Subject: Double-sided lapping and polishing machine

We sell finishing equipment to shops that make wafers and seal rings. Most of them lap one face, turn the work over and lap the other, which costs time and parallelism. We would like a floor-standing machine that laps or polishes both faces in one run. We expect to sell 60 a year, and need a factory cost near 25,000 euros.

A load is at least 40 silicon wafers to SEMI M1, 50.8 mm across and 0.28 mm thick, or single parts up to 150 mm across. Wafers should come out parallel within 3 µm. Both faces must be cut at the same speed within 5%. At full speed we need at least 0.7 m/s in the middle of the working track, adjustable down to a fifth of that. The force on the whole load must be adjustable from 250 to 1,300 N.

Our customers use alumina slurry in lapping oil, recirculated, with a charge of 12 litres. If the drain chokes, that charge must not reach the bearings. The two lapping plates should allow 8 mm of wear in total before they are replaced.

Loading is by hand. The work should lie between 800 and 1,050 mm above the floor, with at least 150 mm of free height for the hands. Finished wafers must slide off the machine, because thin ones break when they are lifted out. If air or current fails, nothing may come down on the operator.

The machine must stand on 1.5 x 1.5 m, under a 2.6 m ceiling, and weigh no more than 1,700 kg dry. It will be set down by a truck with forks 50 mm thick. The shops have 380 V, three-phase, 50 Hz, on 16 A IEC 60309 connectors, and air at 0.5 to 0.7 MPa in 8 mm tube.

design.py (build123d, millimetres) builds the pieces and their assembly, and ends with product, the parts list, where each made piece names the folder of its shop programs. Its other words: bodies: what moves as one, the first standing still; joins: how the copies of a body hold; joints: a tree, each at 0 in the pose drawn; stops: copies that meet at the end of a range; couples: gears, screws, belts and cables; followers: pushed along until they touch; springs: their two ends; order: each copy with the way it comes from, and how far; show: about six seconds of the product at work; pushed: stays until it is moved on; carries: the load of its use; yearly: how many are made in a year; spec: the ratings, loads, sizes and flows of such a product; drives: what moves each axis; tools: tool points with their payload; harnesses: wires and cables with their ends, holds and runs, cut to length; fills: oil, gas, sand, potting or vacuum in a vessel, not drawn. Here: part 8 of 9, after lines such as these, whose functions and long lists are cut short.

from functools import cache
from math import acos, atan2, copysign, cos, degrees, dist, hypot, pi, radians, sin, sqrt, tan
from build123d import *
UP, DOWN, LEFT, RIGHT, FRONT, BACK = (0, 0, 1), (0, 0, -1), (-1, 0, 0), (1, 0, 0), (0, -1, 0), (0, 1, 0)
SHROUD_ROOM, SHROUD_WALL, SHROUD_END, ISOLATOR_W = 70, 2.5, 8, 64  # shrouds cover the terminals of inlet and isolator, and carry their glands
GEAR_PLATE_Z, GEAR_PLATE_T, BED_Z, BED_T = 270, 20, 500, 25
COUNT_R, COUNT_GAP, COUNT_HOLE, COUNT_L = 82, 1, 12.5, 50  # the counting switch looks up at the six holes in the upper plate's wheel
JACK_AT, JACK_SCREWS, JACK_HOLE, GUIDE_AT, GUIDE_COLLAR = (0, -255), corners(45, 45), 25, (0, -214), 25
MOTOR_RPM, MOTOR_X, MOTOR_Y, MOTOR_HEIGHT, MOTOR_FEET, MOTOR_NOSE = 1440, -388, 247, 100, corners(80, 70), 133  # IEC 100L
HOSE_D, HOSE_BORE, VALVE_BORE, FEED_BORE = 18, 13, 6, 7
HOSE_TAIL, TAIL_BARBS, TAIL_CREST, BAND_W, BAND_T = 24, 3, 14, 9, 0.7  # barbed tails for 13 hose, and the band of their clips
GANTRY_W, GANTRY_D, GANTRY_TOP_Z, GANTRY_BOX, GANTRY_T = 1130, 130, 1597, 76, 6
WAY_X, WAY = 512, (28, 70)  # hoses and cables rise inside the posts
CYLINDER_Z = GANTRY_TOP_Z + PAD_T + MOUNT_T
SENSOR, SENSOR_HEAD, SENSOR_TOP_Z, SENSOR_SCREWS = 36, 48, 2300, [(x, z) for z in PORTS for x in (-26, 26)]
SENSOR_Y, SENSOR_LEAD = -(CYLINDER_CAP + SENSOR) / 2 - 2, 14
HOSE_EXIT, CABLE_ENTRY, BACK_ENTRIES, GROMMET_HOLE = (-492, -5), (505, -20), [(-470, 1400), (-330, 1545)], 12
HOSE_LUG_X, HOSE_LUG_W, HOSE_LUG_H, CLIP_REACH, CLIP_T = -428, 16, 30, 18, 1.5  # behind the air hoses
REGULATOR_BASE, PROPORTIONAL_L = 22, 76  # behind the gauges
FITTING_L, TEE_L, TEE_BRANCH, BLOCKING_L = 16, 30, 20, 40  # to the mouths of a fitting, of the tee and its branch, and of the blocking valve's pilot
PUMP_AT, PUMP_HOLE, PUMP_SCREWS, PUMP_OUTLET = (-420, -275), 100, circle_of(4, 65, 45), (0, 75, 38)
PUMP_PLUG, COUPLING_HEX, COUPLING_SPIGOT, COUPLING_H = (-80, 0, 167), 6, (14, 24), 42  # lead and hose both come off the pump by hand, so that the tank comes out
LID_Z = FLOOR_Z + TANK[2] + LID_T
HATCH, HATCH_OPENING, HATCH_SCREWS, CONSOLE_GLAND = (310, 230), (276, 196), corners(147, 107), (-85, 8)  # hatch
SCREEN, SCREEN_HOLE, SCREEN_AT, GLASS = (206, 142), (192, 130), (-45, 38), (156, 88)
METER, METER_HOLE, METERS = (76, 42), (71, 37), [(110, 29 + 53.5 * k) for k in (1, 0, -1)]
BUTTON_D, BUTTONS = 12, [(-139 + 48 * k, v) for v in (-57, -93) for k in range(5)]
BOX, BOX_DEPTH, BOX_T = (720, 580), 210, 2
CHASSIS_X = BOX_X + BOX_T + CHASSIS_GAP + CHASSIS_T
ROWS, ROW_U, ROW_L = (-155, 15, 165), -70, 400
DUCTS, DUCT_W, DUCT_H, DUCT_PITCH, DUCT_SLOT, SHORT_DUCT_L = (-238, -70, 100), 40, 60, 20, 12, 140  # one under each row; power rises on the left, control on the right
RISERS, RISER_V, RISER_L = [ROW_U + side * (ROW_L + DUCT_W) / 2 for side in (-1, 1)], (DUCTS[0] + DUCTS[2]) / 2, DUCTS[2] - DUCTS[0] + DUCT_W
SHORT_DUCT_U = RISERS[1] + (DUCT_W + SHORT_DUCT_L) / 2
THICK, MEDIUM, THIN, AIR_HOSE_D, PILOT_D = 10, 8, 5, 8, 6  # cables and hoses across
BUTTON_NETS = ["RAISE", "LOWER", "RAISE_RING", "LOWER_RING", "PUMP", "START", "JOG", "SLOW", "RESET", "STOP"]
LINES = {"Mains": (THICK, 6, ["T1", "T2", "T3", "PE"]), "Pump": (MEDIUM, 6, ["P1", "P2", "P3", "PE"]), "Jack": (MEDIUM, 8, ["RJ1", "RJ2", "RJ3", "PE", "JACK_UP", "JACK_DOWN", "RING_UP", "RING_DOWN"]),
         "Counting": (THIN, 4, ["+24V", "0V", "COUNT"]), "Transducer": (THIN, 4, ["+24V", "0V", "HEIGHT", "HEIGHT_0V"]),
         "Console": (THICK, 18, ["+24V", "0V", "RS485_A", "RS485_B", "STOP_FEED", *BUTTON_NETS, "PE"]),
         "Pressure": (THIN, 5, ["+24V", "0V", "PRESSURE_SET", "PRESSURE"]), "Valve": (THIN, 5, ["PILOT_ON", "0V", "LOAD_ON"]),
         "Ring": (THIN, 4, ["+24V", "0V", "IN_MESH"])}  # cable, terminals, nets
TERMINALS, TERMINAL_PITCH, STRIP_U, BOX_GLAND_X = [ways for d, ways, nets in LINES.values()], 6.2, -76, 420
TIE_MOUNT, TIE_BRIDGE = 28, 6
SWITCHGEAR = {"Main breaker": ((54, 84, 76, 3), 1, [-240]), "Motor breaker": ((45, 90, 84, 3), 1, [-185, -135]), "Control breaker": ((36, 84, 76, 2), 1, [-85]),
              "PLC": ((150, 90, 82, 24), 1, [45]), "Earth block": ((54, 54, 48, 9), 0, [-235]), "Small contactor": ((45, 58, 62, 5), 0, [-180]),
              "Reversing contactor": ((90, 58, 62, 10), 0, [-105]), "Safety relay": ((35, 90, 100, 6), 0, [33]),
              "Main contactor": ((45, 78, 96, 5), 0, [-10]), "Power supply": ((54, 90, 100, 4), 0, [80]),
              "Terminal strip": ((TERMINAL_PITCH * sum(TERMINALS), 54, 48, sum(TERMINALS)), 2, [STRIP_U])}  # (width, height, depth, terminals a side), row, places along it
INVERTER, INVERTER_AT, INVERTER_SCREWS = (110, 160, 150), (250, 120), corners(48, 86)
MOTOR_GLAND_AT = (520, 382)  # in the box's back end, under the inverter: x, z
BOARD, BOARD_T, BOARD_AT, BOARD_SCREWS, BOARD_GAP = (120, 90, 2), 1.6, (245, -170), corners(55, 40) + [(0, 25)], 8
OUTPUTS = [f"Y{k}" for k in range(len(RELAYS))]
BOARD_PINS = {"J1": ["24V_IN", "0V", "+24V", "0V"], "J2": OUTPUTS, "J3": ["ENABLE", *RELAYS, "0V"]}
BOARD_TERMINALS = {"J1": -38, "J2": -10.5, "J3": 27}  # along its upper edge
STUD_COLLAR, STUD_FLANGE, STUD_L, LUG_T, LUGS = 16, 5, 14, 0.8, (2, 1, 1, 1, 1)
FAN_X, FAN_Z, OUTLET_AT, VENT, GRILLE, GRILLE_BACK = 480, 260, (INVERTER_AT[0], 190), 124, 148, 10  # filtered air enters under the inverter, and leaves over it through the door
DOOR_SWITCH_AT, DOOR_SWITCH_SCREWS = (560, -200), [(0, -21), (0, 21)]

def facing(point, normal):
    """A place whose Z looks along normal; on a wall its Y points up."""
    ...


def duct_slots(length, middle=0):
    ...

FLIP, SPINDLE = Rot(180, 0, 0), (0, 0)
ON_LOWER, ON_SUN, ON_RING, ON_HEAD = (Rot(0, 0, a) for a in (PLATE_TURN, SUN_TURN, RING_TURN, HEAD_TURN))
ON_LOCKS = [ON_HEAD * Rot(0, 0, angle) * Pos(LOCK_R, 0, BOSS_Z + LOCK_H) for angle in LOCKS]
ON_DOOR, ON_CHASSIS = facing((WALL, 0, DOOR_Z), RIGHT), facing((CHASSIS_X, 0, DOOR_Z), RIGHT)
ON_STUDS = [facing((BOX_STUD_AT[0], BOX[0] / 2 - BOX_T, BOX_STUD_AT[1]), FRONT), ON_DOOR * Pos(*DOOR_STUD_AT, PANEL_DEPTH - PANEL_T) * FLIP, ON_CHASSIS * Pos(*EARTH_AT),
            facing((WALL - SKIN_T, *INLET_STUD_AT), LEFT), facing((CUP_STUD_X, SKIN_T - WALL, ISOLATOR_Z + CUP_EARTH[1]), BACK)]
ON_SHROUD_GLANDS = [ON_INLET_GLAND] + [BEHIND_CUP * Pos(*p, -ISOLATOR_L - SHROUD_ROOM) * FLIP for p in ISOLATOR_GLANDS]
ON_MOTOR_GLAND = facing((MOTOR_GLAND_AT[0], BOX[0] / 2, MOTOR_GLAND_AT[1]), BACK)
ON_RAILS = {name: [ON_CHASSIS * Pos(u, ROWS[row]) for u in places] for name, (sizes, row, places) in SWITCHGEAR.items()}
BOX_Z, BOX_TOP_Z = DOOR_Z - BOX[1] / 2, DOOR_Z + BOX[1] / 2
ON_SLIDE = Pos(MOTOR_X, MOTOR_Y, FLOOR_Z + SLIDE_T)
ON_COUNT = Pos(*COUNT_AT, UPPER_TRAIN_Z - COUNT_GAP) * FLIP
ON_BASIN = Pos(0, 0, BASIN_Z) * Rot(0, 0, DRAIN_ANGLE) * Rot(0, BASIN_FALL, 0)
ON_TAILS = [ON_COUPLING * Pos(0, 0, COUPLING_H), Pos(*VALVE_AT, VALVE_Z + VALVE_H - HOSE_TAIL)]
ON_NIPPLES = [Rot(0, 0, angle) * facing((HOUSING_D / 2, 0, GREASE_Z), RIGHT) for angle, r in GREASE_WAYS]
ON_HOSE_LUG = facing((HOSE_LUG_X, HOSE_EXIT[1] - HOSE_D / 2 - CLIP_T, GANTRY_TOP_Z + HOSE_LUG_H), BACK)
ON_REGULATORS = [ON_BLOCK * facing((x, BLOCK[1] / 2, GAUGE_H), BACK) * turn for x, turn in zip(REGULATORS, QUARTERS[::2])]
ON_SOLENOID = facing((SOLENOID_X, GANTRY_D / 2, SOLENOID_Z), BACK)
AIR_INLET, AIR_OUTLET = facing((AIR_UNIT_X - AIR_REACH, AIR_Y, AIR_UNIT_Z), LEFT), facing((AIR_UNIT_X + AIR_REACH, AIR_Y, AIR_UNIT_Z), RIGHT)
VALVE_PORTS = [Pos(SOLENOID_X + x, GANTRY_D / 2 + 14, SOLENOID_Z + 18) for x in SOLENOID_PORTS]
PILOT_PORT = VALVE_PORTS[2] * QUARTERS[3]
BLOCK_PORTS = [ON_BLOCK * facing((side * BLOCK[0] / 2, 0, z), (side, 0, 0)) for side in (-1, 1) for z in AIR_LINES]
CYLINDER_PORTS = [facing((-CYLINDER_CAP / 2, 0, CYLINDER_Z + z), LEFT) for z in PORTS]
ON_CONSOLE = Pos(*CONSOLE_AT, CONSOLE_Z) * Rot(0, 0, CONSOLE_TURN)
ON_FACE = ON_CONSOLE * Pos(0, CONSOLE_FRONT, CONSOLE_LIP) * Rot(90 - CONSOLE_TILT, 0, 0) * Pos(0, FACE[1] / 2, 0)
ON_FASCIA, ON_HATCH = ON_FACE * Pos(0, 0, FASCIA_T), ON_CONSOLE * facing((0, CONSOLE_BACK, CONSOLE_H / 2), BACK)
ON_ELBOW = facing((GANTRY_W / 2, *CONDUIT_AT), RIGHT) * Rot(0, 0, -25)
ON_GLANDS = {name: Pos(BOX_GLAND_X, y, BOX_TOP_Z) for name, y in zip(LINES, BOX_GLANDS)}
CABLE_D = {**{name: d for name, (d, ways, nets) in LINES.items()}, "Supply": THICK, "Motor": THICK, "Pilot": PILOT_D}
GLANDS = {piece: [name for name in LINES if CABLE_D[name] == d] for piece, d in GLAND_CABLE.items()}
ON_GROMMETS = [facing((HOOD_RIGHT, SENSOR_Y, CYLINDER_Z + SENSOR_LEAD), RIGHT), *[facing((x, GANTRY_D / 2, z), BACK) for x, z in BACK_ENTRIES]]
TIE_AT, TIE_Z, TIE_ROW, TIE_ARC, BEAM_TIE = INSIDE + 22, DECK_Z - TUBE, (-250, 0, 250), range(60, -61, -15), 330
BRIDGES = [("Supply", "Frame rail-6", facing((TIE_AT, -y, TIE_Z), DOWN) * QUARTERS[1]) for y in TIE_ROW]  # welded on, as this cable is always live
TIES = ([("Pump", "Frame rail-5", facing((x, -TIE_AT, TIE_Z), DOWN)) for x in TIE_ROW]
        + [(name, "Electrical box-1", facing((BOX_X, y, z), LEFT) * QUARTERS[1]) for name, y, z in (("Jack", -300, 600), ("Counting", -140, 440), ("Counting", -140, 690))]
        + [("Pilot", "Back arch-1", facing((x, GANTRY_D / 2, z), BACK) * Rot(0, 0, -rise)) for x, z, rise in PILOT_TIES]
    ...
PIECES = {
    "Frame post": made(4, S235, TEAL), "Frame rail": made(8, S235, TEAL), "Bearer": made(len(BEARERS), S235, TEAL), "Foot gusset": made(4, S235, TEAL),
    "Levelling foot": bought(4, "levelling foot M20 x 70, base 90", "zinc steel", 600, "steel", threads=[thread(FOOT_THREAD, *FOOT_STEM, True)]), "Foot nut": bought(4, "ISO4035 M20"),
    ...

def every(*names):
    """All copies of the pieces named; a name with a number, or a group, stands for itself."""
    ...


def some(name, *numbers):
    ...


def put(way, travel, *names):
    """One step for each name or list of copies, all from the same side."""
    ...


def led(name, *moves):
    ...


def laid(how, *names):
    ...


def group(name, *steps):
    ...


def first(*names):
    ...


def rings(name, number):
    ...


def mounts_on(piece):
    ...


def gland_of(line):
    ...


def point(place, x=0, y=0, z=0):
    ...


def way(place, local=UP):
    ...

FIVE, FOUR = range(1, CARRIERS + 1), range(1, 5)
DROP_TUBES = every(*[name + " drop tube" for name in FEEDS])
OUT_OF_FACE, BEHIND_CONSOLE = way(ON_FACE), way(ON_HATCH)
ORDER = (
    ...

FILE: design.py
    # Cabinet weldment
    first("Frame post") + group("right rail", first("Frame rail-6"), put(DOWN, 20, "Tie bridge"))
    + put(UP, 900, some("Frame rail", 1, 2, 3, 4), "Foot gusset", "Bearer", "Floor plate", "Tension block", some("Frame rail", 5, 7, 8), "@right rail", "Deck")
    + group("right wall", first("Electrical box"), put(DOWN, 20, "Door switch nut"), led("Earth stud-1", (FRONT, 20), (RIGHT, 100)), put(RIGHT, 250, "Chassis boss", "Right skin", "Hinge pin"),
            put(LEFT, 250, "Earth stud-4", "Earth nut-4"))
    + group("front wall", first("Front skin"), put(BACK, 120, every("Panel nut")[:4], "Cup nut", "Earth stud-5", "Earth nut-5"))
    + group("back wall", first("Back skin"), put(FRONT, 120, every("Panel nut")[4:8]))
    + group("left wall", first("Left skin"), put(RIGHT, 20, every("Panel nut")[8:]))
    + put(RIGHT, 300, "@right wall") + put(LEFT, 50, "@left wall") + put(FRONT, 150, "@front wall") + put(BACK, 150, "@back wall")
    + [step for k in FOUR for step in group(f"foot {k}", first(f"Levelling foot-{k}"), put(UP, 70, f"Foot nut-{k}")) + put(DOWN, 100, f"@foot {k}")]
    # Pillars, motor and tank
    + put(UP, 900, "Pillar stud", "Pillar")
    + [step for k in (1, 2) for step in group(f"tensioner {k}", first(f"Tension bolt-{k}"), put(LEFT, 60, f"Tension nut-{k}")) + led(f"@tensioner {k}", (RIGHT, 45), (UP, 450), (BACK, 500))]
    + [step for name in ("Motor slide", "Slide washer", "Slide bolt") for step in led(name, (UP, 60), (FRONT, 30), (LEFT, 400))]
    + group("motor", first("Motor", "Motor shaft"), put(LEFT, 120, "Pulley key-1"), put(BACK, 80, "Motor pulley"), put(LEFT, 120, "Pulley set screw-1"))
    + led("@motor", (UP, 400), (FRONT, MOTOR_Y), (RIGHT, -MOTOR_X), (UP, 450))
    + led(some("Motor bolt", 1, 4), (UP, 26), (LEFT, 200)) + led(some("Motor bolt", 2, 3), (UP, 26), (RIGHT, 40), (UP, 300), (LEFT, 400))
    + group("tank lid", first("Tank lid"), put(DOWN, 30, "Pump nut"))
    + group("tank", first("Tank shell"), put(UP, 320, "Tank end", "@tank lid", "Strainer", "Pump", "Pump screw", every("Coupling plug", "Coupling socket"))) + led("@tank", (UP, 40), (LEFT, 400))
    # Spindle unit, built on its bed and lowered through the deck
    + group("plate shaft", first("Plate shaft"), group("cap", first("Housing cap"), put(UP, 30, "Housing seal")), put(DOWN, 400, "@cap", "Spindle bearing cone-2"))
    + group("ring hub", first("Lift sleeve"), put(DOWN, 80, "Lift bush-1", "Lift arm", "Guide bush", "Sleeve screw"), put(UP, 200, "Lift bush-2", rings("Ring", 1)),
            group("hub and wheel", first("Ring hub"), put(DOWN, 50, "Ring drive wheel"), put(UP, 200, "Ring wheel screw")), put(UP, 220, "@hub and wheel", rings("Ring", 2), "Sleeve ring", "Sleeve ring screw"))
    + group("sun shaft", first("Sun shaft"), put(DOWN, 520, rings("Sun", 2)))
    + group("countershaft", first("Countershaft"), put(RIGHT, 30, "Pinion key"), put(UP, 160, rings("Counter", 1)))
    + group("centre shaft", first("Centre shaft"), put(UP, 100, rings("Centre", 2)))
    + group("reducer", first("Reducer", "Reducer output", "Reducer input"), put(LEFT, 120, "Pulley key-2"), put(BACK, 80, "Worm pulley"), put(LEFT, 120, "Pulley set screw-2"))
    + group("gear plate", first("Gear plate"), put(UP, 80, rings("Centre", 1), "Foot retainer", "Foot retainer screw", "Idler stud"), put(DOWN, 30, "Idler nut"),
            group("counting switch", first("Counting switch"), put(UP, 30, "Counting switch nut-1")), put(UP, 100, "@counting switch"),
            put(DOWN, 40, "Counting switch nut-2", "@reducer"), put(UP, 100, "Reducer screw"),
            group("idler", first("Idler"), put(DOWN, 20, rings("Idler", 1)), put(UP, 30, "Idler spacer", rings("Idler", 2))), put(UP, 60, "@idler", "Stud washer-1", "Stud screw-1"))
    + group("spindle", first("Bed"), put(UP, 300, "Housing", "Housing screw", "Guide pin", "Spindle bearing cup-2"),
            *[led(copy, (way(place), 20), (UP, 300)) for copy, place in zip(every("Grease nipple"), ON_NIPPLES)], put(DOWN, 150, "Spindle bearing cup-1", every("Jack", "Jack ram")),
            put(UP, 400, "Jack screw", "@plate shaft", "Housing cap screw"), put(DOWN, 250, "Spindle bearing cone-1", "Grease ring", "Spindle tab washer", "Spindle nut", "Hanger"), put(UP, 400, "Hanger screw"),
            led("Plate wheel key", (way(ON_LOWER, RIGHT), 20), (DOWN, 250)), put(DOWN, 250, "Plate wheel", "Plate wheel tab washer", "Plate wheel nut"),
            put(UP, 700, "@countershaft", "Counter retainer", "Counter retainer screw"), put(DOWN, 400, "Plate pinion", "Sun pinion"), put(RIGHT, 300, "Counter end key-2"),
            put(UP, 400, "Ring pinion", "Counter washer", "Shaft end lock washer-3", "Shaft end screw-3", "@ring hub", "Jack nut", "Stud washer-2", "Stud screw-2"),
            put(UP, 550, "@sun shaft"), put(DOWN, 720, "Sun spacer", rings("Sun", 1)),
            led("Sun wheel key", (way(ON_SUN, RIGHT), 20), (DOWN, 350)), put(DOWN, 350, "Sun drive wheel", "Sun wheel tab washer", "Sun wheel nut"),
            put(UP, 750, "@centre shaft"), led("Upper wheel key", (way(ON_HEAD, RIGHT), 20), (DOWN, 250)),
            put(DOWN, 260, "Upper wheel", "Upper pinion"), led("Pinion tab washer", (DOWN, 14), (RIGHT, 1.2), (DOWN, 250)),
            put(DOWN, 260, "Pinion nut"), put(RIGHT, 300, "Counter end key-1"), put(DOWN, 260, "@gear plate", "Gear plate screw", "Centre washer-1", "Shaft end lock washer-1", "Shaft end screw-1"))
    + led("@spindle", (UP, 620), (FRONT, 110), (RIGHT, 40), (UP, 230)) + put(UP, 850, "Bed screw")
    + group("ring switch", first("Ring switch"), put(BACK, 60, "Ring switch nut-1", "Switch plate", "Ring switch nut-2")) + put(UP, 450, "@ring switch") + put(FRONT, 350, "Switch plate screw")
    + led("Well cover", (FRONT, 560), (UP, 30), (FRONT, 650)) + led(some("Well cover screw", 1, 2), (UP, 15), (FRONT, 30), (UP, 30), (FRONT, 700)) + led(some("Well cover screw", 3, 4), (UP, 45), (BACK, 120))

    + group("gear guard", first("Gear guard"), put(UP, 20, "Gear guard lid"), put(BACK, 140, "Long grease pipe", "Short grease pipe-1", some("Pipe nipple", 1, 2, 3)))
    + group("pinion guard", first("Pinion guard"), put(BACK, 30, "Short grease pipe-2", "Pipe nipple-4"))
    + put(BACK, 750, "@gear guard") + led("Gear guard front", (DOWN, 150), (FRONT, 600))
    + led(some("Gear guard screw", 1, 2), (LEFT, 30), (UP, 600)) + led(some("Gear guard screw", 3, 4), (RIGHT, 30), (UP, 600)) + put(UP, 550, "@pinion guard", "Pinion guard screw")
    + laid("wound", "Belt")  # endless, and laid over the pulleys from behind with the slide slackened
    + group("belt guard", first("Belt guard"), put(FRONT, 20, "Belt guard front")) + led("@belt guard", (UP, 190), (BACK, 50), (RIGHT, 220), (BACK, 250)) + led("Belt guard screw", (UP, 200), (BACK, 200))
    # Switch and electrical box
    + group("isolator", first("Isolator cup"), put(BACK, 30, "Isolator", "Cup earth screw"), put(FRONT, 80, "Isolator plate", "Isolator screw", "Isolator knob")) + put(FRONT, 120, "@isolator", "Cup screw")
    + led([gland_of(name) for name in LINES], (UP, 20), (LEFT, 190), (UP, 400)) + led(every(*[piece + " nut" for piece in GLANDS]), (DOWN, 40), (RIGHT, 250))
    + led("EMC gland", (BACK, 60), (LEFT, 260), (BACK, 300)) + led("EMC gland nut", (FRONT, 40), (RIGHT, 120)) + put(BACK, 60, "Mains inlet")
    + [step for copy, (name, host, place) in zip(every("Tie mount"), TIES) if host not in ("Gantry top-1", "Back arch-1") for x, y, z in [point(place, z=25)]
       for step in led(copy, (way(place), 25), (UP, 810 - z), ((-x, -y, 0), 1 - 280 / hypot(x, y)), (UP, 300))]
    + group("chassis", first("Chassis"), put(RIGHT, 40, "Earth stud-3", "Earth nut-3"),
            put(RIGHT, 200, "DIN rail", "Duct", "Rising duct", "Short duct", "Rail screw", *SWITCHGEAR, "Inverter", "Inverter screw", "Board spacer", "Relay board", "Board screw"))
    + put(RIGHT, 250, "@chassis", "Chassis screw") + led("Door switch", (UP, 30), (RIGHT, 120)) + led("Door switch screw", (UP, 60), (RIGHT, 120))
    + led("Earth nut-1", (FRONT, 40), (RIGHT, 120)) + led(every("Fan grille", "Fan"), (BACK, 65), (LEFT, 260), (BACK, 300))
    + group("inlet shroud", first("Inlet shroud"), put(FRONT, 40, "Shroud gland-1", "Bond gland")) + led("@inlet shroud", (FRONT, 40), (LEFT, 220), (FRONT, 400), (UP, 350))
    + put(BACK, 60, "Inlet screw")
    + group("isolator shroud", first("Isolator shroud"), put(BACK, 40, some("Shroud gland", 2, 3))) + led("@isolator shroud", (BACK, 60), (LEFT, 230), (BACK, 400), (UP, 350))
    # Basin, plates and planetary set
    + group("table", first("Basin floor"), put(UP, 250, "Basin inner wall", "Basin wall", "Table cover"), put(DOWN, 400, "Drain stub", "Drain hose", "Drain hose clip"),
            put(way(ON_BASIN, DOWN), 350, "Clean-out stub", "Clean-out cap", "Clean-out clip"))
    + put(UP, 700, "@table", "Table screw", "Ring bowl", "Bowl screw", "Ring gear dowel")
    + group("plate support", first("Plate support"), put(UP, 60, "Sun seal", "Drive pin"))
    + put(UP, 250, "@plate support", "Support washer", "Support screw", "Ring gear", "Ring gear screw") + led("Sun key", (way(ON_SUN, RIGHT), 20), (UP, 150))
    + put(UP, 180, "Sun gear", "Sun nut", "Sun keeper", "Keeper screw", "Stop ring") + led(every("Sun set screw", "Stop ring screw"), (way(ON_SUN, RIGHT), 20), (UP, 120))
    + led("Drum key", (way(ON_HEAD, RIGHT), 20), (UP, 100)) + put(UP, 170, "Drum", "Centre washer-2", "Shaft end lock washer-2", "Shaft end screw-2", "Lower plate", "Carrier", "Wafer")
    # Head
    + [step for k, place in zip(FOUR, ON_LOCKS)
       for step in group(f"lock {k}", first(f"Lock bracket-{k}"), put(UP, 40, f"Lock arm-{k}"), put(way(place, BACK), 50, f"Lock pin-{k}"), put(way(place, LEFT), 30, f"Lock roller-{k}"),
                         put(way(place, BACK), 50, f"Lock spring-{k}"))]
    + group("stem", first("Stem"), put(DOWN, 50, rings("Hub", 1), "Stem tab washer", "Stem nut"))
    + group("hub cap", first("Hub cap"), put(DOWN, 30, "Cap bush"))
    + group("trough", first("Trough"), put(DOWN, 20, "Trough barb"))
    + group("head", first("Upper plate"), group("backing", first("Backing"), put(DOWN, 20, "Upper plate dowel")),
            put(UP, 300, "@backing", "Upper plate screw", "Feed barb", *[f"@lock {k}" for k in FOUR], "Lock screw", "Head post", "Suspension disc", "Disc screw", "@trough", "Trough screw",
                "Hub", "Hub screw", "Eye bolt", "@stem", "@hub cap", "Hub cap screw"), laid("threaded", *DROP_TUBES))  # the tubes are bent by hand and pushed onto their barbs
    + group("guard", first("Splash guard"), put(DOWN, 40, "Drip skirt"), laid("wound", "Guard trim"))  # the trim is pushed on along the rim
    + put(UP, 400, "@head", "@guard")
    + group("valve", first("Valve arm"), put(UP, 50, every("Slurry valve", "Slurry handle"), "Guide rod"), put(DOWN, 50, "Guide rod screw", "Valve nut", "Spout hose")) + put(UP, 200, "@valve", "Rod nut")
    # Gantry, cylinder and air
    + group("gantry", first("Back arch"), put(FRONT, 200, "Gantry soffit", "Gantry left side", "Gantry right side", "Gantry top", "Front arch", "Chain peg", "Console arm"),
            put(DOWN, 30, "Gantry foot"), put(UP, 30, "Cylinder pad", "Hose lug"), put(BACK, 20, "Gantry grommet", mounts_on("Back arch-1")),
            put(UP, 30, "Oval grommet", mounts_on("Gantry top-1")))
    + put(UP, 450, "@gantry") + [step for name in ("Gantry screw", "Gantry dowel") for half, side in ((0, LEFT), (1, RIGHT))
                                 for step in led([copy for k, copy in enumerate(every(name)) if 2 * k // PIECES[name][0] == half], (UP, 50), (side, 150))]
    + laid("poured", "Foot seal") + put(UP, 150, "Rod guide") + put(BACK, 600, "Rod guide screw")
    + group("cylinder", first("Cylinder", "Cylinder barrel", "Piston rod"), put(DOWN, 450, "Cylinder flange", "Cylinder screw"), put(FRONT, 80, every("Transducer", "Transducer cap"), "Transducer screw"))
    + put(UP, 750, "@cylinder", "Flange washer", "Flange screw") + put(LEFT, 600, "Blocking valve", "Cylinder throttle")  # the rod is turned into the stem by its flats
    + group("cover", first("Cylinder cover"), put(DOWN, 20, "Cover floor"), put(UP, 20, "Cover lid"), put(RIGHT, 20, "Cover grommet")) + put(FRONT, 700, "@cover") + led("Cover screw", (UP, 20), (BACK, 700))
    + put(FRONT, 550, every("Chain", "Shackle"), "Peg screw")
    + group("air unit", first("Air unit", "Air knob", "Filter bowl", "Oiler bowl", "Supply gauge", "Supply dial", "Supply needle"), put(LEFT, 20, "Air fitting-1"), put(RIGHT, 20, "Air elbow"))
    + put(FRONT, 600, "@air unit", "Air unit screw")
    + group("solenoid", first("Solenoid valve"), put(UP, 20, "Air tee", "Air fitting-2", "Pilot elbow"), put(DOWN, 20, "Silencer")) + put(BACK, 600, "@solenoid", "Solenoid screw")
    + group("gauges", first("Gauge block"), put(LEFT, 20, some("Air fitting", 3, 4)), put(RIGHT, 20, some("Air fitting", 5, 6)),
            put(BACK, 80, "Proportional regulator", "Regulator", "Regulator screw"),
            put(FRONT, 60, *[[f"{name}-{k}" for name in ("Gauge", "Gauge dial", "Gauge needle")] for k in (1, 2)]))
    + led("Slurry hose end-1", (UP, 30), (BACK, 20), (UP, 80), (LEFT, 250)) + led("Slurry hose end-2", (UP, 30), (FRONT, 550))
    + led("Slurry hose clip-1", (UP, 30), (BACK, 20), (UP, 80), (LEFT, 250)) + led("Slurry hose clip-2", (UP, 30), (FRONT, 550))
    + put(UP, 750, "@gauges", "Block screw") + put(BACK, 700, "Hose clip", "Clip screw")
    # Console, door and panels
    + group("console", first("Console shell"), led("Hatch nut", (way(ON_HATCH, DOWN), 10), (way(ON_CONSOLE, RIGHT), 350)),
            put(way(ON_CONSOLE, LEFT), 30, "Console side-1"), put(way(ON_CONSOLE, RIGHT), 30, "Console side-2"), put(OUT_OF_FACE, 100, "Console face"),
            put(DOWN, 60, "Console pivot", "Swivel stop pin", "Console gland"), led("Console gland nut", (UP, 60), (BEHIND_CONSOLE, 200)),
            put(OUT_OF_FACE, 100, "Console fascia", "Button", "Stop button"), led("Button nut", (way(ON_FACE, DOWN), 25), (way(ON_CONSOLE, RIGHT), 30), (UP, 30), (BEHIND_CONSOLE, 200)),
            put(OUT_OF_FACE, 100, every("Screen", "Screen glass"), "Meter"))
    + put(UP, 1200, "Friction washer", "@console") + led("Swivel knob", (DOWN, 30), (FRONT, 500)) + put(RIGHT, 80, "Conduit elbow")
    + [step for name in ("Console hatch", "Hatch screw") for step in led(name, (BEHIND_CONSOLE, 10), (UP, 1200))]
    + led("Duct cover", (RIGHT, 60), (UP, 40), (RIGHT, 190)) + put(RIGHT, 250, "Rising duct cover", "Short duct cover")
    + group("door", first("Door"), put(BACK, 30, "Hinge socket"), put(LEFT, 30, "Earth stud-2", "Earth nut-2", "Door seal"),
            put(RIGHT, 30, "Outlet grille", every("Door lock", "Door lock plug")), put(LEFT, 30, "Door lock nut", "Door lock cam", "Door lock screw"))
    + led("@door", (UP, 21), (BACK, 9), (RIGHT, 60))
    + [step for k, (panel, side) in enumerate(zip(every("End panel", "Side panel"), (FRONT, BACK, LEFT, LEFT)))
       for step in group(f"panel {k + 1}", first(panel), put(-Vector(side), 30, every("Panel spacer")[4 * k:4 * k + 4]), put(side, 30, f"Panel pull-{k + 1}"))
       + put(side, 50, f"@panel {k + 1}", every("Panel screw")[4 * k:4 * k + 4])]
)


def end(on, by, place, z=0, **more):
    return {"on": on, "by": by, "at": point(place, z=z), "out": way(place), **more}


def gripped(by, place, z=0):
    return {"by": by, "at": point(place, z=z), "along": way(place)}


def ties_of(name):
    mounts = [(copy, place) for copy, (line, host, place) in zip(every("Tie mount", "Tie bridge"), TIES + BRIDGES) if line == name]
    return {f"tie {k + 1}": {"tie": copy, "at": point(place, z=TIE_BRIDGE + CABLE_D[name] / 2), "along": way(place, RIGHT)} for k, (copy, place) in enumerate(mounts)}


def air_hose(name, start, finish, *run, d=AIR_HOSE_D, bore=5):
    """Between two push-in fittings, each a copy and its place."""
    return {"name": name + " hose", "ends": {"a": end(start[0], "fitting", start[1], FITTING_L), "b": end(finish[0], "fitting", finish[1], FITTING_L)},
            "holds": ties_of(name), "runs": [["a", *run, "b"]], "cables": [{"kind": f"red PU hose {d}x{bore}", "d": d, "from": "a", "to": "b"}]}


def cable(name, kind, cores, start, run, finish=None, after="@gauges", **holds):
    """From a unit, over its ties, to finish or else through its gland to its terminals in the box; cores are (net, colour, amps)."""
    entry = {} if finish else {"gland": gripped(gland_of(name), ON_GLANDS[name], 7)}
    return {"name": name + " cable", "ends": {"a": start, "b": finish or terminals_of(name)}, "holds": {**ties_of(name), **holds, **entry},
            "after": after, "runs": [["a", *run, "b"]],
            "cables": [{"kind": kind, "d": CABLE_D[name], "from": "a", "to": "b", "cores": [[net, str(k + 1), str(k + 1), *rest] for k, (net, *rest) in enumerate(cores)]}]}


def terminal_row(copy, side, ways):
    """Ferrules in the upper (1) or lower (-1) terminals of a unit on the rails; ways counts from the front of the machine."""
    name, number = copy.rsplit("-", 1)
    (width, height, depth, count), place = SWITCHGEAR[name][0], ON_RAILS[name][int(number) - 1]
    mouths = [(width * ((k + 0.5) / count - 0.5), side * height / 2, BOX_GLAND_X - CHASSIS_X) for k in [sum(ways) / len(ways), *ways]]
    return {"on": copy, "by": "ferrule", "at": point(place, *mouths[0]), "out": [0, 0, side], "pins": {str(k): point(place, *p) for k, p in enumerate(mouths) if k}}


def terminals_of(line, side=1, nets=None):
    d, ways, all_nets = LINES[line]
    start = sum(TERMINALS[:list(LINES).index(line)]) + (ways - len(all_nets)) // 2
    return terminal_row("Terminal strip-1", side, [start + all_nets.index(net) for net in nets or all_nets])


def phases(prefix, amps):
    return [(f"{prefix}{k + 1}", colour, amps) for k, colour in enumerate(("brown", "black", "grey"))] + [("PE", "green-yellow", 0)]


def signals(*nets):
    return [(net, colour, 0.15) for net, colour in zip(nets, ("red", "blue", "white", "violet"))]


def console_loom():
    """Single wires and the screened bus from the box, up the right post and through the conduit, then along the back of the buttons to the screen and the meters."""
    buttons, meters, columns = [net.lower() for net in BUTTON_NETS], [f"meter {k + 1}" for k in range(len(METERS))], len(BUTTONS) // 2
    behind = {"row": way(ON_FACE, RIGHT)}
    ends = {"box": terminals_of("Console"), "screen": end("Screen-1", "pluggable 3.81 5", ON_FASCIA * Pos(SCREEN_AT[0], -10, -30) * FLIP, **behind),
            **{name: end(copy, "solder", ON_FASCIA * Pos(*p, -22) * FLIP, pitch=4, **behind) for name, copy, p in zip(buttons, every("Button", "Stop button"), BUTTONS)},
            **{name: end(copy, "ferrule", ON_FASCIA * Pos(*p, -24) * FLIP, pitch=5, **behind) for name, copy, p in zip(meters, every("Meter"), METERS)}}
    holds = {"gland": gripped(gland_of("Console"), ON_GLANDS["Console"], 7), "elbow": gripped("Conduit elbow-1", ON_ELBOW * facing((-28, 0, 22), LEFT)),
             "console": gripped("Console gland-1", ON_CONSOLE * Pos(*CONSOLE_GLAND), -7),
             **{f"column {k + 1}": {"at": point(ON_FACE, u, -75, -68), "along": way(ON_FACE, RIGHT)} for k, (u, v) in enumerate(BUTTONS[:columns])},
             "meters": {"at": point(ON_FACE, METERS[0][0], -45, -62), "along": way(ON_FACE, BACK)}}
    runs = [["box", TAIL, "gland"], {"via": ["gland", 390, [WAY_X - 10, 10, 860], [WAY_X, 12, 930], [535, -10, 985], "elbow"], "cover": "sleeve"},
            {"via": ["elbow", 258, [545, -108, 1040], [490, -148, 1090], "console"], "cover": "conduit 17"},
            ["console", 65, "column 2", 50, "column 1"], ["column 2", 49, "column 3", 49, "column 4", 49, "column 5", 70, "meters"], ["column 3", 90, "screen"],
            *[[f"column {k % columns + 1}", 55, name] for k, name in enumerate(buttons)], *[["meters", length, name] for length, name in zip((148, 95, 41), meters)]]
    bus, fed = ["box", "screen"] + meters[::-1], ["box"] + buttons[:-1]
    pins = {net: f"box.{k + 1}" for k, net in enumerate(LINES["Console"][2])}
    wires = ([[net, f"{a}.{pin + 1}", f"{b}.{pin + 1}", "AWG22 " + colour, 0.5] for pin, (net, colour) in enumerate((("+24V", "red"), ("0V", "blue"))) for a, b in zip(bus, bus[1:])]
             + [["PE", pins["PE"], "screen.5", "AWG20 green-yellow"], ["STOP_FEED", pins["STOP_FEED"], "stop.1", "AWG22 orange", 0.3]]
             + [["+24V", a + ".1", b + ".1", "AWG22 red", 0.1] for a, b in zip(fed, fed[1:])]
             + [[net, pins[net], name + ".2", "AWG22 white", 0.1] for net, name in zip(BUTTON_NETS, buttons)])
    pair, drain = [["RS485_A", "3", "3", "yellow", 0.01], ["RS485_B", "4", "4", "green", 0.01]], [["PE", str(len(pins)), "5", "bare", 0]]
    cables = [{"kind": BUS_CABLE, "d": BUS_D, "from": a, "to": b, "cores": pair + drain * (a == "box")} for a, b in zip(bus, bus[1:])]
    return {"name": "Console loom", "after": "Conduit elbow-1", "ends": ends, "holds": holds, "runs": runs, "wires": wires, "cables": cables}


def earth_ring(stud, out, over=0):
    """A lug on an earth stud, over so many others."""
    place = ON_STUDS[stud - 1]
    return {"on": f"Earth stud-{stud}", "by": "ring M6", "at": point(place, z=STUD_FLANGE + over * LUG_T), "out": list(out), "row": way(place)}


def box_end(name, nets, control):
    """An end in the box, and the duct that serves it. Power takes a unit's first terminals, control its last."""
    if name in OFF_RAIL:
        return OFF_RAIL[name]
    if name in BOARD_PINS:
        return {"board": "Relay board-1", "ref": name, "at": point(ON_CHASSIS * Pos(*BOARD_AT), BOARD_TERMINALS[name], BOARD[1] / 2, BOARD_GAP + 5), "out": list(UP)}, 1
    if name in LINES:
        return terminals_of(name, -1, nets), 2
    copy, side = name.rsplit(" ", 1)
    (width, height, depth, count), row, places = SWITCHGEAR[copy.rsplit("-", 1)[0]]
    return terminal_row(copy, 1 if side == "top" else -1, [k + control * (count - len(nets)) for k in range(len(nets))]), row + (side == "top")


def box_harness(name, control, circuits):
    """Single wires and screened pairs in the ducts. A circuit is (nets, wire, amps, the ends that they loop through)."""
    pins, wires, cables, taken = {}, [], [], []
    for nets, wire, amps, *chain in circuits:
        for stop in chain:
            pins[stop] = BOARD_PINS.get(stop) or pins.get(stop, []) + [net for net in nets if net not in pins.get(stop, []) or stop in EARTHS]
    for nets, wire, amps, *chain in circuits:
        if wire == BUS_CABLE:
            cores = [[net, *[str(pins[stop].index(net) + 1) for stop in chain], colour, amps] for net, colour in zip(nets, ("yellow", "green"))]
            cables.append({"kind": wire, "d": BUS_D, "from": chain[0], "to": chain[1], "cores": cores})
            continue
        for net in nets:
            free = [[f"{stop}.{k + 1}" for k, pin in enumerate(pins[stop]) if pin == net] for stop in chain]
            looped = [min(choice, key=taken.count) for choice in free]
            wires += [[net, a, b, wire, amps] for a, b in zip(looped, looped[1:])]
            taken += looped
    served = {stop: box_end(stop, nets, control) for stop, nets in pins.items()}
    return {"name": name, "after": "Fan-1", "ends": {stop: words for stop, (words, duct) in served.items()}, **duct_runs(served, control), "wires": wires, "cables": cables}


def duct_runs(served, control):
    """From each end through the nearest slot, or else the open end, of its duct; along the ducts; and up and down the rising duct."""
    riser, level, links, spots = RISERS[control], DUCT_H * (0.7 if control else 0.25), [], {}

    def fork(duct, u):
        spots[f"fork {duct} {u:g}"] = point(ON_CHASSIS, u, DUCTS[duct], level)
        return f"fork {duct} {u:g}"

    rows = [set(), {riser}, set()]
    for stop, (words, duct) in served.items():
        at = spots[stop] = words["at"]
        u = min(duct_slots(ROW_L, ROW_U) + duct_slots(SHORT_DUCT_L, SHORT_DUCT_U) * (duct == 1), key=lambda slot: abs(slot - at[1]))
        x, y, z = spots[fork(duct, u)]
        entry = [x, y + DUCT_W, z] if at[1] > u + DUCT_PITCH else [min((x + 2 * at[0]) / 3, CHASSIS_X + 0.75 * DUCT_H), y, z + copysign(DUCT_W / 2, at[2] - z)]
        links.append(([stop, entry, fork(duct, u)], None))
        rows[duct].add(u)
    for duct, row in enumerate(map(sorted, rows)):
        links += [([fork(duct, a), fork(duct, b)], "Short duct-1" if a > RISERS[1] else f"Duct-{duct + 1}" * (RISERS[0] < a and b < RISERS[1])) for a, b in zip(row, row[1:])]
        links += [([fork(1, riser), spots[fork(duct, riser)], fork(duct, row[-control])], f"Rising duct-{control + 1}")] * (duct != 1)
    holds = {}
    for name in [name for name in spots if name not in served]:
        meeting = [link for link in links if name in link[0]]
        if len(meeting) > 2:
            holds[name] = {"at": spots[name], "along": list(UP if name == fork(1, riser) else BACK)}
        elif meeting:
            come, go = (via if via[-1] == name else via[::-1] for via, duct in meeting)
            links = [link for link in links if link not in meeting] + [([*come[:-1], spots[name], *go[-2::-1]], None)]
    runs = []
    for (start, *points, finish), duct in links:
        line = [spots[start], *points, spots[finish]]
        length = sum(map(dist, line, line[1:])) - CORNER_CUT * len(points)
        runs.append({"via": [start, round(length), *points, finish], **({"in": duct} if duct else {"dressed": True})})
    return {"holds": holds, "runs": runs}


def three(prefix):
    return [f"{prefix}{k}" for k in (1, 2, 3)]


TAIL, SHROUD_TAIL, SPAN, CORNER_CUT = 100, 72, 253, 4  # from a gland to its terminals in the box and in a shroud, from tie to tie, and what a dressed wire saves at a bend
UNDER_INVERTER = [ON_CHASSIS * Pos(*INVERTER_AT) * facing((u, -INVERTER[1] / 2, z), FRONT) for u, z in ((-10, 65), (30, 100), (-20, MOTOR_GLAND_AT[0] - CHASSIS_X))]
EARTHS = {"Earth block-1 top": ("Mains", "Power supply-1 top", "inverter power", "box earth"), "Earth block-1 bottom": ("Pump", "Jack", "Console", "plate earth")}
OFF_RAIL = {"inverter power": (end("Inverter-1", "ferrule", UNDER_INVERTER[0], row=list(BACK), pitch=10), 1),
            "inverter control": (end("Inverter-1", "ferrule", UNDER_INVERTER[1], row=list(BACK), pitch=5), 1),
            "fan": (end("Fan-1", "lead", facing((FAN_X - 45, BOX[0] / 2 - GRILLE_BACK - 18, FAN_Z + 60), UP)), 1),
            "door switch": (end("Door switch-1", "ferrule", Pos(*DOOR_SWITCH_AT, BOX_Z + BOX_T) * facing((-25, 0, 25), LEFT), row=list(BACK), pitch=10), 0),
            "plate earth": (earth_ring(3, FRONT), 0),
            "box earth": (earth_ring(1, LEFT), 1)}
MAINS_WIRE, MOTOR_WIRE, EARTH_WIRE = "2.5 mm2 black 600 V", "1.5 mm2 black 600 V", "2.5 mm2 green-yellow"
PLUS_WIRE, MINUS_WIRE, SIGNAL_WIRE = (f"0.5 mm2 {colour} 500 V" for colour in ("red", "blue", "white"))  # H05V-K, insulated for the mains beside it
BUS_CABLE, BUS_D = "2x0.14 screened twisted pair cable", 4
POWER_CIRCUITS = [
    (three("T"), MAINS_WIRE, 9, "Mains", "Main breaker-1 bottom"),
    (three("B"), MAINS_WIRE, 9, "Main contactor-1 top", "Main breaker-1 top"),
    (three("B"), MAINS_WIRE, 0.9, "Main breaker-1 top", "Motor breaker-1 top", "Motor breaker-2 top"),
    (["B1", "B2"], MAINS_WIRE, 0.3, "Motor breaker-2 top", "Control breaker-1 top"),
    (["C1", "C2"], MOTOR_WIRE, 0.3, "Control breaker-1 bottom", "Power supply-1 top"),
    (three("R"), MAINS_WIRE, 8.5, "Main contactor-1 bottom", "inverter power"),
    (three("PB"), MOTOR_WIRE, 0.3, "Motor breaker-1 bottom", "Small contactor-1 top"),
    (three("P"), MOTOR_WIRE, 0.3, "Small contactor-1 bottom", "Pump"),
    (three("JB"), MOTOR_WIRE, 0.3, "Motor breaker-2 bottom", "Reversing contactor-1 top"),
    (three("RJ"), MOTOR_WIRE, 0.3, "Reversing contactor-1 bottom", "Jack"),
    *[(["PE"], EARTH_WIRE, 0, side, stop) for side, stops in EARTHS.items() for stop in stops],
]
CONTROL_CIRCUITS = [
    (["24V_IN"], PLUS_WIRE, 1.8, "Power supply-1 bottom", "J1"), (["0V"], MINUS_WIRE, 1.8, "Power supply-1 bottom", "J1"),
    (["+24V"], PLUS_WIRE, 1.6, "fan", "J1", "Safety relay-1 top", "PLC-1 bottom", "Ring", "Pressure", "Console", "Transducer", "Counting", "door switch"),
    (["0V"], MINUS_WIRE, 1, "fan", "J1", "inverter control", "PLC-1 bottom", "Ring", "Valve", "Pressure", "Console", "Transducer", "Counting"),
    (["STOP_FEED"], PLUS_WIRE, 0.3, "Main contactor-1 top", "door switch", "Console"), (["STOP", "RESET"], SIGNAL_WIRE, 0.05, "Console", "Safety relay-1 top"),
    (["ENABLE"], PLUS_WIRE, 0.6, "PLC-1 top", "Safety relay-1 top", "J3"), (["TORQUE_ON"], SIGNAL_WIRE, 0.05, "Safety relay-1 top", "inverter control"),
    (["IN_MESH"], SIGNAL_WIRE, 0.01, "Ring", "PLC-1 top"),
    (["COUNT"], SIGNAL_WIRE, 0.01, "Counting", "PLC-1 top"), (["HEIGHT", "HEIGHT_0V"], SIGNAL_WIRE, 0.02, "Transducer", "PLC-1 top"),
    (["RS485_A", "RS485_B"], BUS_CABLE, 0.01, "Console", "PLC-1 top"), (BUTTON_NETS[:-2], SIGNAL_WIRE, 0.01, "Console", "PLC-1 top"),
    (["READY"], SIGNAL_WIRE, 0.01, "inverter control", "PLC-1 top"), (["SPEED"], SIGNAL_WIRE, 0.02, "PLC-1 bottom", "inverter control"),
    (["PRESSURE"], SIGNAL_WIRE, 0.02, "Pressure", "PLC-1 top"), (["PRESSURE_SET"], SIGNAL_WIRE, 0.02, "PLC-1 bottom", "Pressure"),  # all analogue signals are 4 to 20 mA
    (OUTPUTS, SIGNAL_WIRE, 0.02, "PLC-1 bottom", "J2"), (["PILOT_ON", "LOAD_ON"], SIGNAL_WIRE, 0.15, "J3", "Valve"),
    (["JACK_UP", "JACK_DOWN"], SIGNAL_WIRE, 0.15, "J3", "Jack"), (["RING_UP", "RING_DOWN"], SIGNAL_WIRE, 0.15, "Jack", "Reversing contactor-1 top"),
    (["PUMP_ON"], SIGNAL_WIRE, 0.2, "J3", "Small contactor-1 top"), (["DRIVE_ON"], SIGNAL_WIRE, 0.02, "J3", "inverter control"),
    (["0V"], MINUS_WIRE, 0.6, "J3", *[copy + " bottom" for copy in every("Safety relay", "Main contactor", "Reversing contactor", "Small contactor")]),
]
ELBOW_MOUTH = Pos(0, 4, 16) * Rot(-90, 0, 0)
FITTINGS = [("Air tee-1", VALVE_PORTS[0] * Pos(0, 0, TEE_L - FITTING_L)), ("Air tee-1", VALVE_PORTS[0] * facing((0, TEE_BRANCH - FITTING_L, TEE_L / 2), BACK)),
            *zip(every("Air fitting")[1:] + every("Blocking valve", "Cylinder throttle"), [VALVE_PORTS[1]] + BLOCK_PORTS + CYLINDER_PORTS)]
PILOT_ENDS = [("Pilot elbow-1", PILOT_PORT * ELBOW_MOUTH), ("Blocking valve-1", CYLINDER_PORTS[0] * facing((FITTING_L - BLOCKING_L, 0, FITTING_L / 2), LEFT))]
SHROUD_ENDS = [end(copy, "ferrule", place, -SHROUD_ROOM, row=list(RIGHT), pitch=10) for copy, place in zip(("Mains inlet-1", "Isolator-1", "Isolator-1"), ON_SHROUD_GLANDS)]
SHROUD_GRIPS = [{**gripped(copy, place, 7), "after": "@isolator shroud"} for copy, place in zip(every("Shroud gland"), ON_SHROUD_GLANDS)]

# Supplies
#   380 V, three phases and earth, 16 A from the shop: mains inlet, Supply cable, isolator (also the emergency off), Mains cable, main breaker
#     the inlet's earth is bonded to the cabinet where it enters (Inlet earth), and goes on to the earth block through the isolator's unswitched earth terminal
#   24 V, 2.5 A from the power supply behind the control breaker, through the fuse of the relay board: PLC, safety relay, coils, valve, sensors, fan, console
#   air, 0.5 to 0.7 MPa from the shop: filter regulator, and a tee that feeds the proportional regulator and both halves of the solenoid valve
#     under the piston: proportional regulator, blocking valve. 0.32 MPa carries the head's 1340 N, 0.36 raises it, 0.29 lowers it with 120 N, 0.27 leaves 200 N on the work
#     the other half (PILOT_ON) holds the blocking valve open; on a stop, or if current or air fails, the pilot is vented and the air is shut in at the cylinder's port
# Loads and inputs
#   motor 3 kW, 6.8 A: main contactor, inverter, Motor cable, which is screened right up to the inverter and keeps out of the ducts; brass glands earth all screens
#   pump 90 W, 0.3 A: motor breaker 1, small contactor, Pump cable
#   ring jack 60 W, 0.3 A: motor breaker 2, interlocked reversing contactor, Jack cable, which leads each coil's current through its limit switch
#   solenoid valve, two coils of 3 W: relay board, Valve cable
#   proportional regulator 3 W: set from an analogue output of the PLC, which reads its pressure back before it frees the head; Pressure cable
#   counting switch and transducer: PLC inputs, Counting cable and Transducer cable
#   ring switch: PLC input IN_MESH, Ring cable. Without it, as with a broken wire, START and JOG are refused and DRIVE_ON drops; RAISE_RING halts 1.5 s after it comes, at the working height
#   screen, meters and buttons: PLC, Console loom; the head sinks, and with the head up the plates jog, only while the button is held
#   door switch and stop button, in series, hold the safety relay, which stays off until RESET is pressed. It feeds the contacts of all relays (ENABLE), so that
#     head, jack and pump stop at once and the inverter ramps down; 3 s later it takes the inverter's torque off (TORQUE_ON). The door also drops the main contactor
#   fan 4 W: Control wiring
HARNESSES = [
    air_hose("Air supply", ("Air elbow-1", AIR_OUTLET * ELBOW_MOUTH), FITTINGS[0], 320, [-388, -88, 1600], [-432, -48, 1614], [-452, -16, 1613], [-470, 22, 1612], [-505, 70, 1598]),
    air_hose("Load feed", FITTINGS[2], FITTINGS[4], 280, [-488, 78, 1590], [-450, 45, 1622], [-385, -22, 1630]),
    air_hose("Lift feed", FITTINGS[1], FITTINGS[3], 340, [-500, 140, 1545], [-468, 120, 1590], [-425, 50, 1606], [-378, -20, 1608]),
    air_hose("Lift", FITTINGS[5], FITTINGS[7], 135, [-135, -18, 1612], [-98, -5, 1640]),
    air_hose("Load", FITTINGS[6], FITTINGS[8], 585, [-119, -15, 1647], [-80, 0, 1698], [-60, 0, 1772], [-77, 0, 1842], [-114, 0, 1917], [-133, 0, 1995], [-122, 0, 2050]),
    air_hose("Pilot", *PILOT_ENDS, 135, "tie 1", 181, "tie 2", 160, [-85, 84, 1612], [-58, 70, 1646], d=PILOT_D, bore=4),
    {"name": "Slurry hose", "after": "@gauges",
     "ends": {"a": end("Coupling socket-1", "fitting", ON_TAILS[0], HOSE_TAIL), "b": end("Slurry valve-1", "fitting", ON_TAILS[1], HOSE_TAIL)},
     # It arches a little clear of the gauges, so that it doesn't kink at full lift
     "holds": {"clip": {**gripped("Hose clip-1", ON_HOSE_LUG * facing((0, CLIP_REACH, HOSE_D / 2 + CLIP_T), LEFT)), "after": "Hose clip-1"}},
     "runs": [["a", 1262, [-460, -120, 660], [-WAY_X, -12, 860], [-WAY_X, -12, 950], [-530, -10, 1300], [-530, -6, 1520], [*HOSE_EXIT, GANTRY_TOP_Z], "clip",
               665, [-370, -10, 1650], [-257, -32, 1656], [-155, -90, 1634], [-94, -135, 1598], [-54, -160, 1558], [-40, -165, 1512], [-54, -148, 1459], [-80, -122, 1405], "b"]],
     "cables": [{"kind": "blue PU hose 18x13", "d": HOSE_D, "from": "a", "to": "b"}]},
    cable("Supply", "4x2.5 cable", phases("L", 9), SHROUD_ENDS[0], [SHROUD_TAIL, "inlet", 275, "tie 1", SPAN, "tie 2", SPAN, "tie 3", 205, "isolator", SHROUD_TAIL], SHROUD_ENDS[1], "Fan-1",
          inlet=SHROUD_GRIPS[0], isolator=SHROUD_GRIPS[1]),
    cable("Mains", "4x2.5 cable", phases("T", 9), SHROUD_ENDS[2], [SHROUD_TAIL, "isolator", 235, [435, -300, 790], "gland", TAIL], after="Fan-1", isolator=SHROUD_GRIPS[2]),
    cable("Motor", "4x1.5 screened cable", phases("M", 6.8), end("Motor-1", "lead", ON_SLIDE * facing((-52, 35, MOTOR_HEIGHT + 120), LEFT)),
          [750, [-505, 295, 410], [-450, 450, 700], [-350, 518, 820], "tie 1", SPAN, "tie 2", SPAN, "tie 3", 655, [355, 545, 770], [440, 510, 560], [510, 455, 400], "gland", 180],
          end("Inverter-1", "ferrule", UNDER_INVERTER[2], row=list(BACK), pitch=10), gland=gripped("EMC gland-1", ON_MOTOR_GLAND, 7)),
    cable("Pump", "4x1.5 cable", phases("P", 0.3), end("Pump-1", "M12 power 4", Pos(*PUMP_AT, LID_Z) * Pos(*PUMP_PLUG)),
          [490, [-450, -430, 760], "tie 1", SPAN, "tie 2", SPAN, "tie 3", 475, [360, -450, 825], [395, -260, 815], "gland", TAIL]),
    cable("Jack", "8x0.75 cable", phases("RJ", 0.3) + signals(*LINES["Jack"][2][4:]), end("Jack-1", "lead", Pos(*JACK_AT, BED_Z) * facing((120, -68, -52), FRONT)),
          [400, [240, -390, 450], "tie 1", 345, [372, -260, 750], [395, -200, 790], "gland", TAIL]),
    cable("Counting", "3x0.25 cable", signals("+24V", "0V", "COUNT"), end("Counting switch-1", "lead", ON_COUNT, COUNT_L),
          [595, [60, -85, 205], [280, -100, 215], [365, -135, 320], "tie 1", SPAN, "tie 2", 140, [395, -133, 758], "gland", TAIL]),
    cable("Transducer", "grey 4x0.25 screened cable", signals("+24V", "0V", "HEIGHT", "HEIGHT_0V"), end("Transducer-1", "lead", facing((SENSOR / 2, SENSOR_Y, CYLINDER_Z + SENSOR_LEAD), RIGHT)),
          [65, "grommet", 258, [180, -45, 1620], "tie 1", 925, [441, -20, 1617], [482, -20, 1613], [*CABLE_ENTRY, GANTRY_TOP_Z - 3], [525, -20, 1530],
           [WAY_X + 5, -20, 950], "tie 2", 214, [470, -60, 795], "gland", TAIL], grommet=gripped("Cover grommet-1", ON_GROMMETS[0])),
    cable("Valve", "3x0.5 cable", signals(*LINES["Valve"][2]), end("Solenoid valve-1", "lead", ON_SOLENOID * facing((-75, -12, 14), FRONT)),
          [145, [-430, 103, 1414], "grommet", 805, [-515, 20, 1300], [-WAY_X, 22, 950], [-WAY_X, 22, 890], "tie 1", 480, [-470, 470, 862], "tie 2", SPAN, "tie 3", SPAN, "tie 4",
           630, [400, 420, 840], [BOX_GLAND_X, 130, 820], "gland", TAIL], grommet=gripped("Gantry grommet-1", ON_GROMMETS[1])),
    cable("Pressure", "4x0.25 screened cable", signals(*LINES["Pressure"][2]), end("Proportional regulator-1", "lead", ON_REGULATORS[0], PROPORTIONAL_L),
          [145, [-314, 118, 1582], "grommet", 1070, [-400, 15, 1510], [-505, 10, 1350], [-WAY_X, 10, 950], [-WAY_X, 10, 880], [-470, 100, 845],
           *[stop for k in range(1, len(TIE_ARC)) for stop in (f"tie {k}", 118)], f"tie {len(TIE_ARC)}", 315, [425, 90, 860], "gland", TAIL], grommet=gripped("Gantry grommet-2", ON_GROMMETS[2])),
